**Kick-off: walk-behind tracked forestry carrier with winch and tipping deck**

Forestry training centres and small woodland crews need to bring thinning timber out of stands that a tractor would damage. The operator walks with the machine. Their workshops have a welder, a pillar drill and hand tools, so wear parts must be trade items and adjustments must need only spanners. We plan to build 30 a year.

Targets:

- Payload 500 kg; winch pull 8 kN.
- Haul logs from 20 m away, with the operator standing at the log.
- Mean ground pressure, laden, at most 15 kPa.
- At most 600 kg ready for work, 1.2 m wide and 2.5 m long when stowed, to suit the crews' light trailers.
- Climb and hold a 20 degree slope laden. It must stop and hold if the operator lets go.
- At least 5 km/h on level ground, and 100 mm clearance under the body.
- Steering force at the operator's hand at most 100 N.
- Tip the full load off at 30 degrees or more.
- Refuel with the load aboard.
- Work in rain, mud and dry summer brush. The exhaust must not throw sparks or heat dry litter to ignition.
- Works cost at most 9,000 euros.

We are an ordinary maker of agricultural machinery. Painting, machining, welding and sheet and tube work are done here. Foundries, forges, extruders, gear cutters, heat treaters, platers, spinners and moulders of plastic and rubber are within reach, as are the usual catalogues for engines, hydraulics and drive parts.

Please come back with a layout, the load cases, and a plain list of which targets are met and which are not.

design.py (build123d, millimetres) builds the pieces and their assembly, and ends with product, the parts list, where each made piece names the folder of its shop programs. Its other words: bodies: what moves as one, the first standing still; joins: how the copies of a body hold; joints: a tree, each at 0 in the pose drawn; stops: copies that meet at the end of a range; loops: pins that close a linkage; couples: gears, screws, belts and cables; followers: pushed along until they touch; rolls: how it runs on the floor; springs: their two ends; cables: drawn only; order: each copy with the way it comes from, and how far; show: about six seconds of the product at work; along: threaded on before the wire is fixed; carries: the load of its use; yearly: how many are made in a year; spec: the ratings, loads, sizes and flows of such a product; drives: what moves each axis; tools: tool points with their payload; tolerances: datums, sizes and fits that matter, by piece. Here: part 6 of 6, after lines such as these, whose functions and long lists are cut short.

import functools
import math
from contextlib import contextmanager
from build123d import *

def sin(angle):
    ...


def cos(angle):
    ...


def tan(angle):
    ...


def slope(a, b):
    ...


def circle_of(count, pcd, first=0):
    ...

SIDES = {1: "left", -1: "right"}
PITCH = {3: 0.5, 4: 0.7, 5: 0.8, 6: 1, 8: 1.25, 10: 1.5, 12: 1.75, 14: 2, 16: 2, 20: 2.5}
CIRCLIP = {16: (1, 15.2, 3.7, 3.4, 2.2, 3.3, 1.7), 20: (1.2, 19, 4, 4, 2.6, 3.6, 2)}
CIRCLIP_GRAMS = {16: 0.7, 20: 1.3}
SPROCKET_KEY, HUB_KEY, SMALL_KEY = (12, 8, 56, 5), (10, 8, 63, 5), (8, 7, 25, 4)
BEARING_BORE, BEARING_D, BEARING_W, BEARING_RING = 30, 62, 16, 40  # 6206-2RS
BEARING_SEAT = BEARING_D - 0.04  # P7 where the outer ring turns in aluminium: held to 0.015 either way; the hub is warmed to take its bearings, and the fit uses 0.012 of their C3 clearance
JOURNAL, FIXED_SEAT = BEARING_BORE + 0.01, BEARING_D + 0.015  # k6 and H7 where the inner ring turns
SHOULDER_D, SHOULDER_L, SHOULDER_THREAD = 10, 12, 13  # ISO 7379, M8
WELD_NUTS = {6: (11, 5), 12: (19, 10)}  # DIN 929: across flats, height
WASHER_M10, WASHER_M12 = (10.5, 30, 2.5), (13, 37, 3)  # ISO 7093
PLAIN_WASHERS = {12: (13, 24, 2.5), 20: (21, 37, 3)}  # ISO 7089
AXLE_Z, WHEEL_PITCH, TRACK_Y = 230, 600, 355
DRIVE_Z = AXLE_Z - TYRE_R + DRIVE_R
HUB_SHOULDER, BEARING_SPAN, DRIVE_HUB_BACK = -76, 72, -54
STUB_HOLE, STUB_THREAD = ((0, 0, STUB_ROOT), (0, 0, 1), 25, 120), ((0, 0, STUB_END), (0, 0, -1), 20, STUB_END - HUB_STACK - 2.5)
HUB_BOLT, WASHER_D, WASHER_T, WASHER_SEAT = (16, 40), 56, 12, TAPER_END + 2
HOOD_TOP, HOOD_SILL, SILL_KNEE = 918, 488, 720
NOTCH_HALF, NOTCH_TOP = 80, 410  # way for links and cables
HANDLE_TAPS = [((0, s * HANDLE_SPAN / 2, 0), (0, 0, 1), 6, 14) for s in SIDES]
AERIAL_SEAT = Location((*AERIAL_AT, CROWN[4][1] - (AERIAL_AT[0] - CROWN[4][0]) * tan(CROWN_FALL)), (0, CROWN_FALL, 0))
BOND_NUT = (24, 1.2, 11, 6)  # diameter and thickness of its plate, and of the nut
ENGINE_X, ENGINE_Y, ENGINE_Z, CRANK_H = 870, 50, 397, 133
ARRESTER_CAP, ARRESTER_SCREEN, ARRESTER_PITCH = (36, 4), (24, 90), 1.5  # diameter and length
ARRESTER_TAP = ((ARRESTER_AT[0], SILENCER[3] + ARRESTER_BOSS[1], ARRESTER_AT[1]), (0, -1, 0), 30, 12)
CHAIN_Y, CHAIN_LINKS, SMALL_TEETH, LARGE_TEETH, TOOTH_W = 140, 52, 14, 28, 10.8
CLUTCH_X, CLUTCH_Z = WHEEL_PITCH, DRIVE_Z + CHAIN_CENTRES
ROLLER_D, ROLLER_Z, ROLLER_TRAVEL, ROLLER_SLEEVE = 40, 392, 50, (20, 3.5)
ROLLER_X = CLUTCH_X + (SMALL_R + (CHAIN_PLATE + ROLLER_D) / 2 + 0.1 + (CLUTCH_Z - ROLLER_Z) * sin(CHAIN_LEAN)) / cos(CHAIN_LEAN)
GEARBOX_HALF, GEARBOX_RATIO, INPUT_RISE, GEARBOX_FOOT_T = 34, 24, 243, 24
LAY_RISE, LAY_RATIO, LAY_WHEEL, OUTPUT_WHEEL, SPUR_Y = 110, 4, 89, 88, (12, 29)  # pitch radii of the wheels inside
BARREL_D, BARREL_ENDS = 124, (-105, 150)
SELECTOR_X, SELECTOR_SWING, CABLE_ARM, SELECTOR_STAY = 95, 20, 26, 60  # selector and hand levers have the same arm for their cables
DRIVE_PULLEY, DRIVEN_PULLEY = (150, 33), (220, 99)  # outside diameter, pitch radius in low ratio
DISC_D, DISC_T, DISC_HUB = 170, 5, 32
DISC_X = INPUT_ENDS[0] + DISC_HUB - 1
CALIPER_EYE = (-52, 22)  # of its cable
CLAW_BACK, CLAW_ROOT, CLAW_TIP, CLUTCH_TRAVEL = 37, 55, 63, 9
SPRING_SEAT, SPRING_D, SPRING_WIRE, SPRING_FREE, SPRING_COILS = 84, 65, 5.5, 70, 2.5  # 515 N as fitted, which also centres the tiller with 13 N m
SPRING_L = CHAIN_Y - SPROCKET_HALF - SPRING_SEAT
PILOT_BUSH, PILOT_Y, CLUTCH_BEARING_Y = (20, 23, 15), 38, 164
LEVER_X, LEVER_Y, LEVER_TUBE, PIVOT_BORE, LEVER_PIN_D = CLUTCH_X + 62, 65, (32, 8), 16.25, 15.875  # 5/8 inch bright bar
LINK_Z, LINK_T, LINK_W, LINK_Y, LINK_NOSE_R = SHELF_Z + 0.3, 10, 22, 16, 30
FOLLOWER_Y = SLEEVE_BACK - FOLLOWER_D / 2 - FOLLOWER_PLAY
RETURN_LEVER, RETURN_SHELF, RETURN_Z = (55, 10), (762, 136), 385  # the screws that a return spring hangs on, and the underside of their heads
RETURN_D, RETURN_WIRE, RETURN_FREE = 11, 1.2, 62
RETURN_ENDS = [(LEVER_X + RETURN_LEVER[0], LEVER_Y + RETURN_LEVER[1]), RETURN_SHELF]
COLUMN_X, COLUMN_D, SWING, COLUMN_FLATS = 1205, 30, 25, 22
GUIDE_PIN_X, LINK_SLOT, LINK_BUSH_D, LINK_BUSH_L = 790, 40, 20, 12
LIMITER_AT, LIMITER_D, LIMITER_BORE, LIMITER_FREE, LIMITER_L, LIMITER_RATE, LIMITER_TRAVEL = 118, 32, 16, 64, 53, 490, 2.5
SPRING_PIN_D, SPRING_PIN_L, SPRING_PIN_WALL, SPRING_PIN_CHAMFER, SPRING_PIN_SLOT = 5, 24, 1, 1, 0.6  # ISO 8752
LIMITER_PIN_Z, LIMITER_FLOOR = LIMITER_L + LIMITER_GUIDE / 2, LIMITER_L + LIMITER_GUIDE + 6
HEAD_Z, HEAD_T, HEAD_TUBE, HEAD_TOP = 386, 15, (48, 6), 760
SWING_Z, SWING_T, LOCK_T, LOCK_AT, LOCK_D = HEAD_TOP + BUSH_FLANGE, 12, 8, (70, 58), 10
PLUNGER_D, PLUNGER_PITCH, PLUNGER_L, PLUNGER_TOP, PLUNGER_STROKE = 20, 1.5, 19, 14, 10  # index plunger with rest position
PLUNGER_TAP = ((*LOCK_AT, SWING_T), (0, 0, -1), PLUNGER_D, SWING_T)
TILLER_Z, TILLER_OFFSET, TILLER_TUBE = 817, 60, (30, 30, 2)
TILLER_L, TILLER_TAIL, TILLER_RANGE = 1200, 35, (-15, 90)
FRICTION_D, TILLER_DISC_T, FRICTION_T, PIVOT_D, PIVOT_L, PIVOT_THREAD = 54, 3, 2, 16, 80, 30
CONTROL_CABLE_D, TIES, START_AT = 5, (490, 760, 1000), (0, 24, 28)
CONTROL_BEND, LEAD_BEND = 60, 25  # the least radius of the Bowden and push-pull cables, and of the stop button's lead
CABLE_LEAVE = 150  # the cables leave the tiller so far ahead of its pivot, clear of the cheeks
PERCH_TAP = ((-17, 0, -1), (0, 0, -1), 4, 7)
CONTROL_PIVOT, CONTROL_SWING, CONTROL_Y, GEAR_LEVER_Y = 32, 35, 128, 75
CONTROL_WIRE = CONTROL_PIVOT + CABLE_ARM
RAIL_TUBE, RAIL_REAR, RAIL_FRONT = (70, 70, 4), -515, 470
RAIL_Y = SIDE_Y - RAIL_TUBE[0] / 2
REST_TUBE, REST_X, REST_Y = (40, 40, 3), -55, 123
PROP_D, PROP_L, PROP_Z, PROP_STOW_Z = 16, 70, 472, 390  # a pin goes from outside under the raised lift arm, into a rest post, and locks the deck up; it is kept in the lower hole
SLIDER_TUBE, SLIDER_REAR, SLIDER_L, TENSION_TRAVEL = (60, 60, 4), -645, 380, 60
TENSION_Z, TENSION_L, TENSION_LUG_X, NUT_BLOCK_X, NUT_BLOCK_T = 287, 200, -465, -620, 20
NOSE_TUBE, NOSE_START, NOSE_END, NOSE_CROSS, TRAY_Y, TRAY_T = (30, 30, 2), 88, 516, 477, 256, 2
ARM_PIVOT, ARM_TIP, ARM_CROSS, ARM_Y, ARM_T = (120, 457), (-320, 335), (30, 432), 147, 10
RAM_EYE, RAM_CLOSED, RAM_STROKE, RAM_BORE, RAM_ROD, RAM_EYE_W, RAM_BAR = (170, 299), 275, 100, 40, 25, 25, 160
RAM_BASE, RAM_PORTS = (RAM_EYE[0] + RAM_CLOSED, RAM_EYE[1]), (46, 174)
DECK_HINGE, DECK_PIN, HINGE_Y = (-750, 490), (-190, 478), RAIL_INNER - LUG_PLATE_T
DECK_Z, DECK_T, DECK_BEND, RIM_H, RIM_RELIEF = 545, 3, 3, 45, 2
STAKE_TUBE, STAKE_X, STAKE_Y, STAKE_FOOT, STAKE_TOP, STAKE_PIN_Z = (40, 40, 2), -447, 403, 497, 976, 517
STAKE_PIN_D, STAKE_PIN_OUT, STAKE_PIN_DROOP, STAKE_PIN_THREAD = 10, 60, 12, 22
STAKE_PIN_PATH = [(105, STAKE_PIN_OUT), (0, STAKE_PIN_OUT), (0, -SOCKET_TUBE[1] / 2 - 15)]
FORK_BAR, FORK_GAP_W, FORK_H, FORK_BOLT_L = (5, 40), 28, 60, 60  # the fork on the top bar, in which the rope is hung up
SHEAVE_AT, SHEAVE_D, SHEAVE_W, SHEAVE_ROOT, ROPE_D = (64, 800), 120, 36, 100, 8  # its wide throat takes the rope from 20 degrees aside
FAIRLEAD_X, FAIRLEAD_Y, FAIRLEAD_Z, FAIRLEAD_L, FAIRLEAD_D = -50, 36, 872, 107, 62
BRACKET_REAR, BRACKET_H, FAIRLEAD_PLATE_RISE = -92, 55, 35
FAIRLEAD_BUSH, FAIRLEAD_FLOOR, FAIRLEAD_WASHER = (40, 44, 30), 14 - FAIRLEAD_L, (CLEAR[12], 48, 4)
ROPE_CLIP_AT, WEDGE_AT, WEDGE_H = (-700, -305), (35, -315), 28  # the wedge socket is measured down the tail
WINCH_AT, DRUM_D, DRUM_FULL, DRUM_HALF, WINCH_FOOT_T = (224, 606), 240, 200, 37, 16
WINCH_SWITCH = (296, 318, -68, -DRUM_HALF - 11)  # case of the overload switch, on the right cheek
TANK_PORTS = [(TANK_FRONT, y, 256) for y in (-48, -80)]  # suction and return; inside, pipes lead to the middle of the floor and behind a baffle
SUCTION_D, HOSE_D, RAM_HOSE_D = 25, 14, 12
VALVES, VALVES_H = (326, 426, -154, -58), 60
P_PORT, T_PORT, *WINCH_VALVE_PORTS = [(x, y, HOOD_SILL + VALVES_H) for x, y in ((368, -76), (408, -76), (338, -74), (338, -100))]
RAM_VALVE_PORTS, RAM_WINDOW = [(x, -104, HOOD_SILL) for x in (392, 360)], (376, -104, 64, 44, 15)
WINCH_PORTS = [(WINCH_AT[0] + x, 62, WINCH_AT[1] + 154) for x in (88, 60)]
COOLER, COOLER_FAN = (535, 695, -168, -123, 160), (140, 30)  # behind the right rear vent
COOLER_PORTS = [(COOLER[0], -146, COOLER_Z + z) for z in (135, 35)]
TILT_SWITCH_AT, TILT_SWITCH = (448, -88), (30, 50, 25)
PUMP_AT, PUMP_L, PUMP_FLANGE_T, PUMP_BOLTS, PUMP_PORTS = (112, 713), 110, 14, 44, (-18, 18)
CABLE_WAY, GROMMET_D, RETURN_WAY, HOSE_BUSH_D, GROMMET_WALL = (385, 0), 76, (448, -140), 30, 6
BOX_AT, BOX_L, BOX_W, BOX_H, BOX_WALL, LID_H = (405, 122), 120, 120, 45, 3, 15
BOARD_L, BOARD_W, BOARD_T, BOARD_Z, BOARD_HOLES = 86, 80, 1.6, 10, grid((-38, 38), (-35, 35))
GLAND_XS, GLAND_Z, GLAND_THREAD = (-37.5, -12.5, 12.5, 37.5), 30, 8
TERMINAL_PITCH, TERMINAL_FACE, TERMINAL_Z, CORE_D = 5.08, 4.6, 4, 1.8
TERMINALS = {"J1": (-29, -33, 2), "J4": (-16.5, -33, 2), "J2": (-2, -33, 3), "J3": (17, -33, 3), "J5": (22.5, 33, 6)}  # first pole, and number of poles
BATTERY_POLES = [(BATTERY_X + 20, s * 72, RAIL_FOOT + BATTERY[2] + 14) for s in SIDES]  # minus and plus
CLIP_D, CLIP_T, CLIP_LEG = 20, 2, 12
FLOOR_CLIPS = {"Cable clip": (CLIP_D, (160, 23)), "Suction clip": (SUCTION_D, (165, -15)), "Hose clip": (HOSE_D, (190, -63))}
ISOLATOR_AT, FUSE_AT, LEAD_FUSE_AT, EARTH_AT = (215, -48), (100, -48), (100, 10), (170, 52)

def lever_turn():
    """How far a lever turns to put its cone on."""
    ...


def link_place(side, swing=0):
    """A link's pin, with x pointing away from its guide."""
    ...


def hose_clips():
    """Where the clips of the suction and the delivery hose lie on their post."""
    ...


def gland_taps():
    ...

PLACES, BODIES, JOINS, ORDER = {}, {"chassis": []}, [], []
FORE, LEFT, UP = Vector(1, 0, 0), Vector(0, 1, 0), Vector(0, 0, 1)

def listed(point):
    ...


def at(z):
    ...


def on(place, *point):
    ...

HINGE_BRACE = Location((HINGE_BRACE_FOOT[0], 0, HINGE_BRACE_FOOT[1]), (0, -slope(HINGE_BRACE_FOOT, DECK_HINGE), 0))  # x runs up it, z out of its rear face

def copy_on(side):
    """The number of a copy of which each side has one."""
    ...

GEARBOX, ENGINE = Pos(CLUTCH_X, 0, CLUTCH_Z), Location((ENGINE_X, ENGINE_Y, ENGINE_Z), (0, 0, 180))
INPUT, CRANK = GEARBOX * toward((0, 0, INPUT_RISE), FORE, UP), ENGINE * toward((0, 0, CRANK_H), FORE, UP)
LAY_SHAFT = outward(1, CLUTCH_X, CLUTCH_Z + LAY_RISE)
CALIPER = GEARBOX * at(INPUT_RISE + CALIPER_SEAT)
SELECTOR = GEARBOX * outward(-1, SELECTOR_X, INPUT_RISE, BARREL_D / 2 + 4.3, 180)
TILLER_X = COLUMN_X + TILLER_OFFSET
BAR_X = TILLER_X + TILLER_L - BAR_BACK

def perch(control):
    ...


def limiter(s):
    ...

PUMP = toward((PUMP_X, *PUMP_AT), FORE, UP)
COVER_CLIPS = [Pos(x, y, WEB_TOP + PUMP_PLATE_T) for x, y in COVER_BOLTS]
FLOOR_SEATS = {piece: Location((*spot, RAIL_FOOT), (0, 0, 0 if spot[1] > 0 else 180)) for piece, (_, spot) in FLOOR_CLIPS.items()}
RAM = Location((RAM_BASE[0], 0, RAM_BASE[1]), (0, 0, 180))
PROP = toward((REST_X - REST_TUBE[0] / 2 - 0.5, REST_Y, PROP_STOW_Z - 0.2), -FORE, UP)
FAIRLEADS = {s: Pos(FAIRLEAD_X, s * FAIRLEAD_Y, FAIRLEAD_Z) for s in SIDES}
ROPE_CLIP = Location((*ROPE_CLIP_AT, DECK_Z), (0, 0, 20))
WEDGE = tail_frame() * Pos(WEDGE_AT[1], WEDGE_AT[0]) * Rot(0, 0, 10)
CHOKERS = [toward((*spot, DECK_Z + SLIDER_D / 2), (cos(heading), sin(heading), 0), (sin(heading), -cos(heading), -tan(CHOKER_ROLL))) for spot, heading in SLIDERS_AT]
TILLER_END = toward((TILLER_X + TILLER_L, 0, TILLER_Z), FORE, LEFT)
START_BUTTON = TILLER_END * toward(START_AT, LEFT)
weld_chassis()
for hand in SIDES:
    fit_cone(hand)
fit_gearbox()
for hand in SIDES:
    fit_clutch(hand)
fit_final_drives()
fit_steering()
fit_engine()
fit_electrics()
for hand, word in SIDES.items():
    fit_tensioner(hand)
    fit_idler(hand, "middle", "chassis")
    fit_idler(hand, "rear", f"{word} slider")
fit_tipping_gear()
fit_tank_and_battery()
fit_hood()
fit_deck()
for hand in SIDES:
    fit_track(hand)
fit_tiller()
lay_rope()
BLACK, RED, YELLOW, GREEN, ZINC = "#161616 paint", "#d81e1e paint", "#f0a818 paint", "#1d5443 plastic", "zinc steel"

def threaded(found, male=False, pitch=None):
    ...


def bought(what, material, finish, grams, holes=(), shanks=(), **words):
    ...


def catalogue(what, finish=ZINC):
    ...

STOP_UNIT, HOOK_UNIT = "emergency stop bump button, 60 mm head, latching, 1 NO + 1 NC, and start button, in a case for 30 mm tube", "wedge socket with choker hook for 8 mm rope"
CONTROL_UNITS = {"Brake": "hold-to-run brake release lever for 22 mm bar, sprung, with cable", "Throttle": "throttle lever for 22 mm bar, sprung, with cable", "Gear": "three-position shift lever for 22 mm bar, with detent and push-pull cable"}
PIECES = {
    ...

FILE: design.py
    "Hose bush": bought(f"ribbed push-in rubber bush with flange, for a {HOSE_BUSH_D} mm hole", "rubber", "black rubber", 8),
    "Hood handle": bought("bridge handle, 94 mm centres, M6 inserts", "PA6", "black plastic", 50, HANDLE_TAPS),
    "Grip": bought("handlebar grip for 22 mm bar", "rubber", "black rubber", 60),
    "Stop switch": bought(STOP_UNIT, "PA6", "yellow plastic", 110),
    "Start button": bought(STOP_UNIT, "PA6", "green plastic", 5),
    "Stop button": bought(STOP_UNIT, "PA6", "red plastic", 25),
    **{f"{control} perch": bought(unit, "aluminium", BLACK, 70, [PERCH_TAP]) for control, unit in CONTROL_UNITS.items()},
    **{f"{control} lever": bought(unit, "aluminium", "aluminium", 45) for control, unit in CONTROL_UNITS.items()},
    **{name: bought(f"tube end plug or cap, plug for tube {w} x {h} x {wall}", "polyethylene", "black plastic", 9)
       for name, (w, h, wall) in (("Plug 30", NOSE_TUBE), ("Rest plug", REST_TUBE), ("Stake plug", STAKE_TUBE))},
    **{f"Circlip {d}": bought(f"shaft circlip (retaining clip) DIN 471 {d} x {t}, groove {groove} x {round(t + 0.1, 2)}", "spring steel", "blackened spring steel", CIRCLIP_GRAMS[d], flexible=True)
       for d, (t, groove, *_) in CIRCLIP.items()},
    **{f"Key {w}": bought(f"parallel key DIN6885 A {w} x {h} x {length}, steel C45", "steel", "steel", round(w * h * length / 135)) for w, h, length, _ in (SPROCKET_KEY, HUB_KEY, SMALL_KEY)},
    **{f"Washer M{d}": bought(f"large washer ISO7093 M{d}, {size[1]} x {size[2]}", "steel", ZINC, grams) for d, size, grams in ((10, WASHER_M10, 12), (12, WASHER_M12, 22))},
    **{f"Bolt {size}": catalogue(f"ISO4017 {size}") for size in ("M6x12", "M8x16", "M8x25", "M10x25", "M12x20", "M12x30", "M12x80", "M14x30", "M14x55")},
    **{f"Screw {size}": catalogue(f"ISO4762 {size}") for size in ("M4x16", "M5x16", "M6x12", "M6x16", "M6x20", "M6x35")},
    **{f"Set screw {size}": catalogue(f"ISO4026 {size}", "blackened steel") for size in ("M8x6", "M8x20")},
    **{f"Nut M{d}": catalogue(f"ISO4032 M{d}") for d in (6, 10, 12, 14, 16)},
    **{f"Locknut M{d}": catalogue(f"ISO7040 M{d}") for d in (6, 8, 10, 12, 16)},
    "Wheel bolt": catalogue("ISO4017 M12x25", "blackened steel"),
    "Hub bolt, thread lock": catalogue("ISO4017 M{}x{}".format(*HUB_BOLT)),
    "Hub cap screw": catalogue("ISO7380 M4x10"),
    "Jam nut": catalogue("ISO4032 M16"),
    "End bolt, thread lock": catalogue("ISO4017 M10x25"),
    "Axle nut": catalogue("ISO7040 M20"),
    "Cleat bolt": catalogue("ISO4017 M8x30"),
    "Splice bolt": catalogue("ISO4017 M8x40"),
    **{f"Plain washer M{d}": catalogue(f"ISO7089 M{d}") for d in PLAIN_WASHERS},
    "Cleat nut": catalogue("ISO7040 M8"),
    "Earth stud": catalogue("ISO4017 M8x25"),
    "Fork bolt": catalogue(f"ISO4017 M8x{FORK_BOLT_L}"),
    "Stop screw": catalogue("ISO4017 M10x40"),
    "Tension screw": catalogue(f"ISO4017 M16x{TENSION_L}"),
    "Cone screw": catalogue("ISO4017 M6x16"),
    "Rest screw": catalogue("ISO4762 M6x20"),
    "Board screw": catalogue("ISO4762 M3x8"),
    "Lid screw": catalogue("ISO4762 M4x25"),
    "Pivot bolt": bought(f"hexagon bolt with plain shank M16 x {PIVOT_L}, 8.8", "steel", ZINC, 160, shanks=[((0, 0, -PIVOT_L), (0, 0, 1), PIVOT_D, PIVOT_THREAD)]),
    "Return spring": bought(f"extension spring with hooks, wire {RETURN_WIRE}, outside {RETURN_D}, free length {RETURN_FREE}, 0.5 N/mm", "spring steel", ZINC, 13),
    "Fairlead bush": bought("wrapped composite bush {} x {} x {}, bronze and PTFE lined".format(*FAIRLEAD_BUSH), "steel", "bronze", 61),
    "Prop pin": bought(f"detent pin {PROP_D} x {PROP_L} with T handle", "steel", ZINC, 170),
    "Bond nut": bought("nut M6 on a perforated plate, for bonding", "stainless steel", "steel", 6, [((0, 0, 0), (0, 0, 1), 6, BOND_NUT[3])]),
    "Disc spring": bought("disc spring 31.5 x 16.3 x 1.75, free height 2.45, 3.7 kN as fitted", "spring steel", "blackened spring steel", 8),
    "Friction washer": bought("friction washer 54 x 16.5 x 2, moulded lining", "phenolic laminate", "brown plastic", 7),
    "Cable tie": bought("cable tie 4.8 mm, UV black, drawn round a 30 mm tube", "PA6", "black plastic", 1, flexible=True),
    "Thumb screw": bought("knurled thumb screw DIN 464 M6 x 16, with locking patch", "steel", ZINC, 29, shanks=[((0, 0, 0), (0, 0, -1), 6, 16)]),
    **{name: bought(f"rubber-lined P-clip DIN 3016, {d} mm, for an M8 screw", "steel", ZINC, round(0.8 * d)) for name, (d, _) in FLOOR_CLIPS.items()},
    "Link spring": bought(f"die spring ISO 10243, extra heavy, {LIMITER_D} x {LIMITER_BORE} x {LIMITER_FREE}, free length {LIMITER_FREE}, {LIMITER_RATE} N/mm, ground ends", "spring steel", "yellow paint", 190),
    "Spring pin": bought(f"slotted spring pin ISO 8752 {SPRING_PIN_D} x {SPRING_PIN_L}, heavy duty, 17.54 kN", "spring steel", "oiled spring steel", 2.193),
    "Weld nut": bought("hexagon weld nut DIN 929 M6", "steel", ZINC, 3, [((0, 0, 0), (0, 0, 1), 6, WELD_NUTS[6][1])]),
    "Clamp nut": bought("hexagon weld nut DIN 929 M12", "steel", BLACK, 14, [((0, 0, 0), (0, 0, 1), 12, WELD_NUTS[12][1])]),
    "Shoulder screw": bought("shoulder screw 10 x 12, M8, ISO 7379, 12.9", "steel", "blackened steel", 22, shanks=[((0, 0, -SHOULDER_L), (0, 0, -1), 8, SHOULDER_THREAD)]),
}
PIECES["Engine block"]["threads"] += threaded([ARRESTER_TAP], pitch=ARRESTER_PITCH)
PIECES["Control box"]["threads"] += threaded(gland_taps(), pitch=1.5)
PIECES["Swing plate"]["threads"] = threaded([PLUNGER_TAP], pitch=PLUNGER_PITCH)
PIECES["Nut block"]["threads"] = threaded([((0, 0, 0), UP, 16, NUT_BLOCK_T)])
PIECES["Stub axle"]["threads"] = threaded([STUB_THREAD], True)
PIECES["Stake pin"]["threads"] = threaded([((*STAKE_PIN_PATH[-1], 0), LEFT, STAKE_PIN_D, STAKE_PIN_THREAD)], True)


def joint(name, kind, on, point, axis, moves=None, **words):
    return {"name": name, "type": kind, "on": on, "moves": moves or name, "at": listed(point), "axis": listed(axis), **words}


def side_view(point, y=0):
    return [point[0], y, point[1]]


def side_joints(s):
    side, n = SIDES[s], copy_on(s)
    return [
        joint(f"{side} drive wheel", "hinge", "chassis", (WHEEL_PITCH, s * TRACK_Y, DRIVE_Z), LEFT),
        joint(f"{side} middle wheel", "hinge", "chassis", (0, s * TRACK_Y, AXLE_Z), LEFT),
        # the jam nut is drawn turning with its screw; 20 mm more travel rearward takes up the stretch of the belts, which are drawn rigid
        joint(f"{side} tension screw", "hinge", "chassis", (TENSION_LUG_X, s * RAIL_Y, TENSION_Z), -FORE, range=[0, 360 * TENSION_TRAVEL / PITCH[16]], holds_by=[f"Jam nut-{n}", f"Nut block-{n}"]),
        joint(f"{side} tensioner", "slide", "chassis", (RAIL_REAR, s * RAIL_Y, AXLE_Z), FORE, f"{side} slider", range=[0, TENSION_TRAVEL]),
        joint(f"{side} rear wheel", "hinge", f"{side} slider", (-WHEEL_PITCH, s * TRACK_Y, AXLE_Z), LEFT),
        joint(f"{side} clutch shaft", "hinge", "chassis", (CLUTCH_X, s * CHAIN_Y, CLUTCH_Z), LEFT),
        joint(f"{side} clutch", "slide", f"{side} clutch shaft", (CLUTCH_X, s * FOLLOWER_Y, CLUTCH_Z), LEFT * s, f"{side} sleeve", range=[0, CLUTCH_TRAVEL]),
        joint(f"{side} lever", "hinge", "chassis", (LEVER_X, s * LEVER_Y, LINK_Z + LINK_T), UP * -s, range=[0, round(lever_turn(), 1)]),
        joint(f"{side} link", "hinge", "column", link_place(s).position + UP * LINK_T / 2, UP),
        joint(f"{side} limiter", "slide", f"{side} link", on(limiter(s), 0, 0, LIMITER_PIN_Z), -limiter(s).z_axis.direction, f"{side} link nose", range=[0, LIMITER_TRAVEL]),
        joint(f"{side} chain roller", "hinge", "chassis", (ROLLER_X, s * CHAIN_Y, ROLLER_Z), LEFT),
        joint(f"{side} fairlead", "hinge", "deck", FAIRLEADS[s].position, UP),
        joint(f"{side} deck link", "hinge", "lift arm", side_view(ARM_TIP, s * (ARM_Y + ARM_T / 2)), LEFT),
    ]

JOINTS = [
    joint("gearbox output", "hinge", "chassis", GEARBOX.position, LEFT, "output"),
    joint("lay shaft", "hinge", "chassis", LAY_SHAFT.position, LEFT),
    joint("gearbox input", "hinge", "chassis", INPUT.position, FORE, "input"),
    joint("crankshaft", "hinge", "chassis", CRANK.position, FORE),
    joint("pump shaft", "hinge", "chassis", PUMP.position, FORE),
    joint("selector", "hinge", "chassis", SELECTOR.position, -LEFT, range=[-SELECTOR_SWING, SELECTOR_SWING], holds_by=["Gearbox selector-1", "Gearbox case-1"]),
    joint("tiller swing", "hinge", "chassis", (COLUMN_X, 0, HEAD_TOP), UP, "column", range=[-SWING, SWING], holds_by="hand", after={"lock pin": PLUNGER_STROKE}),
    joint("lock pin", "slide", "column", (COLUMN_X + LOCK_AT[0], LOCK_AT[1], SWING_Z), UP, range=[0, PLUNGER_STROKE], holds_by=["Lock pin-1", "Lock pin body-1"]),
    joint("tiller lift", "hinge", "column", (TILLER_X, 0, TILLER_Z), -LEFT, "tiller", range=list(TILLER_RANGE), holds_by=["Friction washer-1", "Tiller disc-1"]),
    # brake and throttle lever fall back on springs inside their units; their cables end at caliper and governor, whose moves are left out
    *[joint(f"{control} lever", "hinge", "tiller", (perch(control) * Pos(CONTROL_PIVOT, 0)).position, perch(control).z_axis.direction, range=swing, holds_by=holder)
      for control, swing, holder in (("brake", [0, CONTROL_SWING], "hand"), ("throttle", [0, CONTROL_SWING], "hand"), ("gear", [-SELECTOR_SWING, SELECTOR_SWING], ["Gear lever-1", "Gear perch-1"]))],
    joint("stop button", "slide", "tiller", (TILLER_END * at(52)).position, -FORE, range=[0, 6], holds_by=["Stop button-1", "Stop switch-1"]),
    joint("start button", "slide", "tiller", START_BUTTON.position, -UP, range=[0, 3], holds_by=["Start button-1", "Stop switch-1"]),
    joint("ram barrel", "hinge", "chassis", side_view(RAM_BASE), LEFT),
    joint("ram", "slide", "ram barrel", side_view(RAM_EYE), -FORE, "ram rod", range=[0, RAM_STROKE]),
    joint("lift arm", "hinge", "chassis", side_view(ARM_PIVOT), LEFT),
    joint("deck", "hinge", "chassis", side_view(DECK_HINGE), -LEFT),
    joint("prop pin", "slide", "chassis", PROP.position, -FORE, range=[0, PROP_L - 5], comes_out=True),  # as far as its tip, which then leaves the last wall
    joint("winch drum", "hinge", "chassis", side_view(WINCH_AT), LEFT, "drum"),
    joint("sheave", "hinge", "deck", side_view(SHEAVE_AT), LEFT),
    *side_joints(1),
    *side_joints(-1),
]
DRIVE_TYRES = {s: [f"Drive tyre-{2 * copy_on(s) - k}" for k in (1, 0)] for s in SIDES}  # the left half of a wheel first
TYRES = {body: name for body, names in BODIES.items() for name in names if name.startswith("Tyre")}
COUPLES = [
    # the claws are taken as closed; an open one lets its track stand
    *[{"follows": f"{side} clutch shaft", "drive": "gearbox output", "ratio": 1, "between": [f"Sliding claw-{copy_on(s)}", f"Fixed claw-{copy_on(s)}"]} for s, side in SIDES.items()],
    *[{"follows": f"{side} drive wheel", "drive": f"{side} clutch shaft", "between": [f"Large sprocket-{copy_on(s)}", f"Small sprocket-{copy_on(s)}"], "belt": f"Chain-{copy_on(s)}"}
      for s, side in SIDES.items()],
    {"follows": "lay shaft", "drive": "gearbox output", "ratio": -LAY_RATIO, "between": ["Gearbox lay shaft-1", "Gearbox output-1"], "unit": True},
    # as in forward gear; the brake disc sits on the pinion shaft behind the reversing dogs, so it holds in neutral too, but is drawn in one with the input
    {"follows": "gearbox input", "drive": "lay shaft", "ratio": GEARBOX_RATIO / LAY_RATIO, "between": ["Gearbox input-1", "Gearbox lay shaft-1"], "unit": True},
    {"follows": "crankshaft", "drive": "gearbox input", "between": ["Drive pulley-1", "Driven pulley-1"], "belt": "Variator belt-1"},  # in low ratio; it shifts to 1:1 with speed and runs free at idle
    {"follows": "pump shaft", "drive": "crankshaft", "between": ["Pump pulley-1", "Crank pulley-1"], "belt": "Pump belt-1"},
    {"follows": "selector", "drive": "gear lever", "ratio": 1, "cable": True},
    *[{"follows": f"{side} {idler} wheel", "drive": f"{side} drive wheel", "between": [TYRES[f"{side} {idler} wheel"], DRIVE_TYRES[s][0]], "belt": f"Belt-{copy_on(s)}"}
      for s, side in SIDES.items() for idler in ("middle", "rear")],
    *[{"follows": f"{side} tensioner", "drive": f"{side} tension screw", "ratio": PITCH[16] / 360, "between": [f"Nut block-{copy_on(s)}", f"Tension screw-{copy_on(s)}"]} for s, side in SIDES.items()],
]


def cable(d, finish, radius, *runs):
    """A cable along straight runs with round corners; a run is a body and its corners."""
    corners = [(body, Vector(point)) for body, *points in runs for point in points]
    ways = [(b - a).normalized() for (_, a), (_, b) in zip(corners, corners[1:])]
    through = [[corners[0][0], listed(corners[0][1]), listed(ways[0])]]
    for (body, point), before, after in zip(corners[1:], ways, ways[1:]):
        reach = radius * tan(before.get_angle(after) / 2)
        through += [[body, listed(point + way * shift), listed(way)] for way, shift in ((before, -reach), (after, reach))[reach < 2:]]
    return {"d": d, "finish": finish, "through": [*through, [corners[-1][0], listed(corners[-1][1]), listed(ways[-1])]]}


def wire(d, finish, *points):
    return cable(d, finish, 3.2 * d, ("chassis", *points))


def along_tiller(k, control, start, *inside):
    """One of the four cables on the left face of the tiller: from its control, through a loop at the pivots, into the hood."""
    y, z, lane = (TILLER_TUBE[1] + CONTROL_CABLE_D) / 2 + 0.3, TILLER_Z + (1.5 - k) * (CONTROL_CABLE_D + 0.4), (-50 - 7 * k, NOTCH_TOP - 4.5)
    bend = CONTROL_BEND if control else LEAD_BEND
    lead = ("tiller", *start, (BAR_X - 300, y, z), (TILLER_X + CABLE_LEAVE + 10 * k + CONTROL_BEND - bend, y, z))
    loop = ("chassis", (1340 + 10 * k, 210, 650), (1300 + 10 * k, *lane), (1140, *lane))
    return cable(CONTROL_CABLE_D, "black rubber", bend, *control, lead, loop, *inside)


def from_perch(control, reach=110):
    return (f"{control} lever", on(perch(control), CONTROL_WIRE, -5)), ("tiller", on(perch(control), CONTROL_WIRE, -25), on(perch(control), CONTROL_WIRE, -reach))


def from_gland(k):
    return (BOX_AT[0] + GLAND_XS[k], BOX_AT[1] - BOX_W / 2 + GLAND_THREAD, HOOD_SILL + GLAND_Z)


def cores(k, lane, *blocks):
    """The cores of the lead in gland k, each to its pole on the driver board; they cross the box so far from their terminals."""
    poles = [(x - math.copysign(n * TERMINAL_PITCH, y), y + math.copysign(TERMINAL_FACE, y)) for x, y, count in map(TERMINALS.get, blocks) for n in range(count)]
    level, wires = HOOD_SILL + BOARD_Z + BOARD_T + TERMINAL_Z, []
    for (x, y), (u, v) in zip(poles, circle_of(len(poles), 2.4 * CORE_D)):
        start, end = Vector(from_gland(k)) + Vector(u, 0, v), Vector(BOX_AT[0] + x, BOX_AT[1] + y, level)
        across_y = end.Y + math.copysign(lane, y)
        wires.append(wire(CORE_D, "grey plastic", start, (start.X, across_y, start.Z), (end.X, across_y, level), end))
    return wires


def clipped(clip, across_clip, up, *xs, d=CLIP_D):
    """Points of a cable on its straight way through a clip, so far from the middle of the eye."""
    eye = on(clip, 0, d / 2 + CLIP_LEG + across_clip, d / 2 + CLIP_T + up)
    return [(x, eye.Y, eye.Z) for x in xs]


def on_brace(spot, *points):
    """Points beside a place on the hinge brace: so far up it, to the left, and off its inner face."""
    return [on(HINGE_BRACE, spot[0] + u, spot[1] + v, -off) for u, v, off in points]


def past_tank(k):
    """The way of one of three leads over the battery, along the tank and over the middle cross tube."""
    return [(x, 82, z + 11 * k) for x, z in ((-440, 400), (-330, 400), (-90, 245), (45, 245))]


def to_engine(k, x):
    """The way of one of three leads down the right side, under the cylinder, and into the sockets of the engine's harness."""
    y = -118 - 7 * k
    return [(765, y, 640), (770, y, 425), (x, y, 425), (x, y, ENGINE_Z + 85)]


def rope_lead():
    """The rope leaves the top of the drum, bends over the sheave, and passes between the rollers."""
    drum, sheave, r = Vector(*side_view(WINCH_AT)), Vector(*side_view(SHEAVE_AT)), (DRUM_FULL + ROPE_D) / 2
    first, last = slope(WINCH_AT, SHEAVE_AT) - math.degrees(math.acos((r - ROPE_R) / (sheave - drum).length)), 90 + ROPE_FALL
    corner = sheave + Vector(cos((first + last) / 2), 0, sin((first + last) / 2)) * ROPE_R / cos((last - first) / 2)
    return drum + Vector(cos(first), 0, sin(first)) * r, corner, corner + Vector(-1, 0, -tan(ROPE_FALL)) * (corner.X - BRACKET_REAR + 20)


ROPE_R, ROPE_FALL = (SHEAVE_ROOT + ROPE_D) / 2 + 1, 20
ROPE_START, *ROPE_BENDS = rope_lead()
SUCTION, DELIVERY = (on(PUMP, x, 0, -PUMP_L) for x in PUMP_PORTS)
FLOOR_CLIP, SUCTION_CLIP, RETURN_CLIP = FLOOR_SEATS.values()
CALIPER_CABLE = [on(CALIPER, x, *CALIPER_EYE) for x in (-100, DISC_X - DISC_T / 2 - 50)]
# Power: the engine drives the tracks through the variator, and the pump (12 l/min, 160 bar) through a V-belt; the pump feeds the winch's motor and the ram,
#   and their oil returns through the cooler and the filter.
# Supply: one 12 V rail from the 18 Ah battery, which the engine's 10 A coil charges; the isolator, then a 125 A fuse.
# - Starter, 80 A, and charging coil: 25 mm2 leads from the fuse and the earth stud. The oil switch is wired inside the engine.
# - Driver board, 7.5 A fuse: fed through a 10 A fuse beside the main one and a two-core lead. Receiver, 0.1 A: six-core lead to the board's inputs.
# - Valve coils, 1.5 A each: the winch's on outputs 1 and 2 of the driver board, the ram's on 3 and 4, by a six-core lead.
#   The tilt switch lies in the lead of the coil that hauls in: the winch stops when a pull leans the carrier 25 degrees, far short of the 41 at which it falls over laden.
#   The winch's overload switch lies in the same lead, and opens above 8 kN.
# - Stop and start buttons: eight cores along the tiller to the engine's harness. One stop contact earths the ignition, which stops tracks and pump;
#   the other opens the supply of the coils, by a two-core lead to the driver board. The start button closes the starter's relay.
# - The operator carries the receiver's hand transmitter, which runs on its own cells
# - The receiver's two relays: four cores to the engine's harness. One earths the ignition (radio stop); the other feeds the speed solenoid, 1.2 A,
#   which pulls the governor to 3600 rpm for winch and ram. The cooler's fan, 1.5 A, is fed by two cores from the same harness, behind the engine's 5 A fuse.
# - Neutral switch on the gearbox: the starter's relay and the speed solenoid work only in neutral. It has no hold on the ignition.
# - Throttle, travel brake and gear selector are worked by Bowden cables. With both levers let go the engine idles, the variator runs free and the brake is on, in any gear;
#   on a hill the throttle is opened against the brake, which holds more than the engine gives, before the brake is released.
CABLES = [
    cable(ROPE_D, "zinc steel", ROPE_R, ("chassis", ROPE_START),
          ("deck", *ROPE_BENDS, (-135, -5, 640), on(CHOKERS[0], 0, 0, 70), on(CHOKERS[1], 0, 0, -75),
           (-370, -240, 552), on(ROPE_CLIP, 105, 0, 13), on(ROPE_CLIP, -26, 0, 13), on(WEDGE, 0, 1, WEDGE_H / 2))),
    *[cable(RAM_HOSE_D, "black rubber", 38, ("chassis", port, (*port[:2], z)), ("ram barrel", on(RAM, x, 0, rise), on(RAM, x, 0, 35)))
      for port, z, x, rise in zip(RAM_VALVE_PORTS, (410, 440), RAM_PORTS, (75, 125))],
    wire(SUCTION_D, "black rubber", TANK_PORTS[0], (40, *TANK_PORTS[0][1:]), *clipped(SUCTION_CLIP, 0, 0, 125, 235, d=SUCTION_D), (335, -50, 340), (392, -14, 440), (392, -14, 600), (392, SUCTION.Y, SUCTION.Z), SUCTION),
    wire(HOSE_D, "black rubber", DELIVERY, (595, DELIVERY.Y, DELIVERY.Z), *clipped(hose_clips()[1], 0, 0, 550, P_PORT[0], d=HOSE_D), (*P_PORT[:2], DELIVERY.Z), P_PORT),
    wire(HOSE_D, "black rubber", T_PORT, (*T_PORT[:2], 700), (460, *COOLER_PORTS[0][1:]), COOLER_PORTS[0]),
    wire(HOSE_D, "black rubber", COOLER_PORTS[1], (438, *COOLER_PORTS[1][1:]), (*RETURN_WAY, 540), (*RETURN_WAY, 370), (380, -82, 290), *clipped(RETURN_CLIP, 0, 0, 270, 130, d=HOSE_D), (45, *TANK_PORTS[1][1:]), TANK_PORTS[1]),
    *[wire(HOSE_D, "black rubber", motor, (motor[0], valve[1] + 40, motor[2]), (*valve[:2], 690), valve) for motor, valve in zip(WINCH_PORTS, WINCH_VALVE_PORTS)],
    wire(9, "red rubber", BATTERY_POLES[1], (*BATTERY_POLES[1][:2], 470), *on_brace(ISOLATOR_AT, (0, -12, 128), (0, -12, 62))),
    wire(9, "red rubber", *on_brace(ISOLATOR_AT, (0, 12, 62), (0, 12, 95)), *on_brace(FUSE_AT, (28, 0, 95), (28, 0, 42))),
    wire(9, "red rubber", *on_brace(FUSE_AT, (-28, 0, 42), (-28, 0, 130)), *past_tank(0), *clipped(FLOOR_CLIP, -4.6, -2.2, 115, 200), (290, 48, 215), (330, 48, 285), (362, 6, 415),
         (362, 6, 625), *clipped(COVER_CLIPS[0], 4.6, -2.2, 362, 785), (800, 148, 423), (915, 148, 423), (915, 148, 583)),
    wire(9, "black rubber", BATTERY_POLES[0], (*BATTERY_POLES[0][:2], 462), *on_brace(EARTH_AT, (45, 0, 118), (45, 0, 18), (4, 0, 18))),
    wire(9, "black rubber", *on_brace(EARTH_AT, (-4, 0, 18), (-60, 0, 18)), *past_tank(1), *clipped(FLOOR_CLIP, 4.6, -2.2, 130, 200), (300, 60, 215), (345, 60, 285), (374, 6, 415),
         (374, 6, 612), *clipped(COVER_CLIPS[0], -4.6, -2.2, 374, 800), (815, 137, 423), (895, 137, 423), (900, 150, 480), (900, 120, 500)),
    wire(3, "red rubber", *on_brace(FUSE_AT, (-24, 12, 42), (-24, 12, 56)), *on_brace(LEAD_FUSE_AT, (-12, 0, 56), (-12, 0, 30))),
    wire(3, "red rubber", *on_brace(LEAD_FUSE_AT, (12, 0, 30), (12, 0, 62))),
    wire(3, "black rubber", *on_brace(EARTH_AT, (0, -4, 18)), *on_brace(LEAD_FUSE_AT, (70, 3, 18), (40, 3, 42), (12, 3, 42), (12, 3, 62))),
    wire(7, "black rubber", *on_brace(LEAD_FUSE_AT, (12, 1.5, 62), (12, 1.5, 150)), *past_tank(2), *clipped(FLOOR_CLIP, 0, 5.5, 130, 200), (280, 62, 230), (335, 72, 300),
         (374, 22, 415), (372, 20, 470), (367.5, 20, 518), from_gland(0)),
    wire(7, "black rubber", from_gland(1), (392.5, 14, 518), (425, 5, 560), (434, -125, 600), (434, -125, 668), (302, -156, 668), (302, -156, 614)),
    wire(7, "black rubber", from_gland(2), (from_gland(2)[0], VALVES[3] + 12, from_gland(2)[2])),
    wire(7, "black rubber", from_gland(3), (442.5, 14, 518), (440, 14, 590), (420, 110, 660), *clipped(COVER_CLIPS[0], 0, 8, 420), *clipped(COVER_CLIPS[0], 0, 5.5, 455, 815), (828, 159, 423), (980, 159, 423), (1060, 177, 423), (1060, 177, 547)),
    wire(4, "black rubber", (*TILT_SWITCH_AT, HOOD_SILL + TILT_SWITCH[2]), (*TILT_SWITCH_AT, 535), (VALVES[1], TILT_SWITCH_AT[1], 535)),
    wire(4, "black rubber", (WINCH_SWITCH[1], -64, HOOD_SILL + 30), (VALVES[0], -64, HOOD_SILL + 30)),
    wire(6, "black rubber", (278, -156, 614), (278, -156, 682), (430, -110, 682), (500, -84, 652), (720, -84, 652), *to_engine(0, 1088)),
    wire(4, "black rubber", on(GEARBOX, SELECTOR_X, 0, INPUT_RISE + BARREL_D / 2 + 24), (CLUTCH_X + SELECTOR_X, 0, 865), (745, -120, 820), *to_engine(1, 1072)),
    wire(4, "black rubber", (COOLER[1], -138, 680), (755, -138, 680), *to_engine(2, 1056)),
    wire(3, "black rubber", on(ENGINE, -258, 170, 135), on(ENGINE, -258, 170, 110), on(ENGINE, -230, 170, 110)),
    wire(2, "zinc steel", on(ENGINE, -258, 170, 205), on(ENGINE, -258, 170, 230), on(ENGINE, -232, 170, 230)),
    *cores(0, 8.3, "J1"),
    *cores(1, 8.3, "J5"),
    *cores(2, 8.3, "J2", "J3"),
    *cores(3, 6.2, "J4"),
    wire(4, "black rubber", (256, -156, 614), (256, -156, 895), (420, 45, 905), on(AERIAL_SEAT, 0, 0, -42), on(AERIAL_SEAT, 0, 0, -18)),
    along_tiller(0, from_perch("throttle", 85), [(BAR_X - 130, -15, TILLER_Z + 26), (BAR_X - 240, 20, TILLER_Z + 21)], ("chassis", (1175, -120, 645), (1102, -120, 645))),
    along_tiller(1, from_perch("gear"), [(BAR_X - 200, 36, TILLER_Z + 16)], ("chassis", (1040, -92, 406), (910, -95, 410), (760, -75, 600), on(SELECTOR, CABLE_ARM, 94, 3), on(SELECTOR, CABLE_ARM, SELECTOR_STAY, 3)),
                 ("selector", on(SELECTOR, CABLE_ARM, 8, 3))),
    along_tiller(2, from_perch("brake"), [], ("chassis", (1040, -100, 406), (900, -104, 410), (640, -80, 846), *CALIPER_CABLE)),
    along_tiller(3, (), [on(TILLER_END, 0, -24, 28), on(TILLER_END, 0, -60, 28), (BAR_X - 120, 35, TILLER_Z - 50)], ("chassis", (1140, -75, 520), (1105, -75, 520))),
]
ENGINE_NM, EFFICIENCY = (16.7, 19), 0.8  # at 3600 rpm, and at most
OUTPUT_NM, OUTPUT_PEAK = (round(torque * ratio * GEARBOX_RATIO * EFFICIENCY) for torque, ratio in zip(ENGINE_NM, (1, DRIVEN_PULLEY[1] / DRIVE_PULLEY[1])))
RAM_N = round(RAM_BAR / 10 * math.pi * RAM_BORE**2 / 4)

product = {
    "name": "Walk-behind tracked forestry carrier with winch and tipping deck",
    "yearly": 30,
    "pieces": PIECES,
    "bodies": BODIES,
    "joins": JOINS,  # welds are MAG, made in a jig before coating; the glue is elastic polyurethane; screws in tapped metal get medium thread lock
    "joints": JOINTS,
    "stops": [
        *[{"joint": "tiller swing", "at": s * SWING, "between": [f"Push link-{copy_on(s)}", f"Lever arm-{copy_on(s)}"]} for s in SIDES],  # the lever then stands on its cone
        {"joint": "tiller lift", "at": TILLER_RANGE[0], "between": ["Tiller pad-1", "Stop bar-1"]},
        {"joint": "tiller lift", "at": TILLER_RANGE[1], "between": ["Tiller tube-1", "Stop bar-2"]},
        *[{"joint": f"{side} lever", "at": 0, "between": [f"Lever arm-{copy_on(s)}", f"Rest screw-{copy_on(s)}"]} for s, side in SIDES.items()],
        *[{"joint": f"{side} limiter", "at": end, "between": [f"Link sleeve-{copy_on(s)}", f"Spring pin-{copy_on(s)}"]} for s, side in SIDES.items() for end in (0, LIMITER_TRAVEL)],
        *[{"joint": f"{side} clutch", "at": CLUTCH_TRAVEL, "between": [f"Sliding claw-{copy_on(s)}", f"Brake lining-{copy_on(s)}"]} for s, side in SIDES.items()],
    ],
    "loops": [
        {"between": ["ram rod", "lift arm"], "at": side_view(RAM_EYE), "axis": [0, 1, 0]},
        *[{"between": [f"{side} deck link", "deck"], "at": side_view(DECK_PIN, s * (ARM_Y + ARM_T / 2)), "axis": [0, 1, 0]} for s, side in SIDES.items()],
        *[{"between": [f"{side} link nose", "chassis"], "type": "slot", "at": [GUIDE_PIN_X, s * LINK_Y, LINK_Z + LINK_T / 2], "axis": [0, 0, 1], "along": listed(link_place(s).x_axis.direction)}
          for s, side in SIDES.items()],
    ],
    "couples": COUPLES,
    "followers": [
        *[{"joint": f"{side} lever", "between": [f"Lever arm-{copy_on(s)}", f"Push link-{copy_on(s)}"], "toward": -1} for s, side in SIDES.items()],
        *[{"joint": f"{side} clutch", "between": [f"Sliding claw-{copy_on(s)}", f"Cam follower-{2 * copy_on(s)}"], "toward": -1} for s, side in SIDES.items()],
    ],
    "springs": [
        *[{"copy": f"Clutch spring-{copy_on(s)}", "from": [f"{side} sleeve", [CLUTCH_X, s * SPRING_SEAT, CLUTCH_Z]],
           "to": [f"{side} clutch shaft", [CLUTCH_X, s * (SPRING_SEAT + SPRING_L), CLUTCH_Z]]} for s, side in SIDES.items()],
        *[{"copy": f"Link spring-{copy_on(s)}", "from": [f"{side} link", listed(limiter(s).position)], "to": [f"{side} link nose", listed(on(limiter(s), 0, 0, LIMITER_L))]} for s, side in SIDES.items()],
        *[{"copy": f"Return spring-{copy_on(s)}", **{end: [body, [x, s * y, RETURN_Z - 2]] for end, body, (x, y) in zip(("from", "to"), (f"{side} lever", "chassis"), RETURN_ENDS)}}
          for s, side in SIDES.items()],
    ],
    "rolls": {"along": [1, 0, 0], "wheels": [[f"{side} drive wheel", *DRIVE_TYRES[s]] for s, side in SIDES.items()], "driven_by": "left drive wheel"},  # it stands on the cleats, and the wheels roll on the tracks
    "drives": [
        # both tracks; rated in the variator's top ratio, peak in its low one
        {"joint": "gearbox output", "by": ["Engine block-1", "Crankshaft-1"], "rated": OUTPUT_NM, "peak": OUTPUT_PEAK, "speed": 6 * 3600 / GEARBOX_RATIO, "brake": True},
        {"joint": "ram", "by": ["Ram barrel-1", "Ram rod-1"], "rated": RAM_N, "peak": RAM_N, "speed": 20, "brake": True},
        {"joint": "winch drum", "by": ["Winch frame-1", "Winch drum-1"], "rated": 612, "peak": 856, "speed": 157, "brake": True},
    ],
    "tools": [{"on": "Deck plate-1", "at": [-340, 0, DECK_Z], "payload_kg": 500}],
    "carries": [{"on": ["Deck plate-1"], "newtons": 4900}],
    "tolerances": {piece: {"features": [{"at": [d / 2, 0, z + BEARING_W / 2], "size": grade}]} for piece, d, z, grade in (
        ("Idler hub", BEARING_SEAT, HUB_SHOULDER, "JS7"), ("Bearing housing", FIXED_SEAT, CLUTCH_BEARING_Y, "JS7"), ("Clutch shaft", JOURNAL, CLUTCH_BEARING_Y, "js6"))},
    "cables": CABLES,
    "order": ORDER,
    "show": [
        {"move": {"tiller lift": 10, "lock pin": PLUNGER_STROKE}, "seconds": 0.4},
        {"move": {"tiller swing": -SWING}, "seconds": 0.5},
        {"move": {"tiller swing": 0}, "seconds": 0.5},
        {"move": {"gear lever": SELECTOR_SWING, "brake lever": CONTROL_SWING, "throttle lever": CONTROL_SWING}, "seconds": 0.3},
        {"move": {"gearbox output": 600}, "seconds": 1.3},
        {"move": {"gear lever": 0, "brake lever": 0, "throttle lever": 0}, "seconds": 0.2},
        {"move": {"winch drum": 157}, "seconds": 1},
        {"move": {"ram": RAM_STROKE}, "seconds": 1.5},
        {"move": {"ram": 0, "tiller lift": 0}, "seconds": 1},
    ],
    "spec": {
        "grams": 450000,
        "volts": 12,
        "use": "vehicle, outdoor",
        "loads": [{"on": "Sheave-1", "newtons": 8000, "way": [-1, 0, 0], "at": side_view(SHEAVE_AT)},  # the rope straight astern, and hard over
                  {"on": "Fairlead-1", "newtons": 8000, "way": [0, 1, 0], "at": [FAIRLEAD_X, FAIRLEAD_Y, FAIRLEAD_Z - FAIRLEAD_L / 2]}],
    },
}
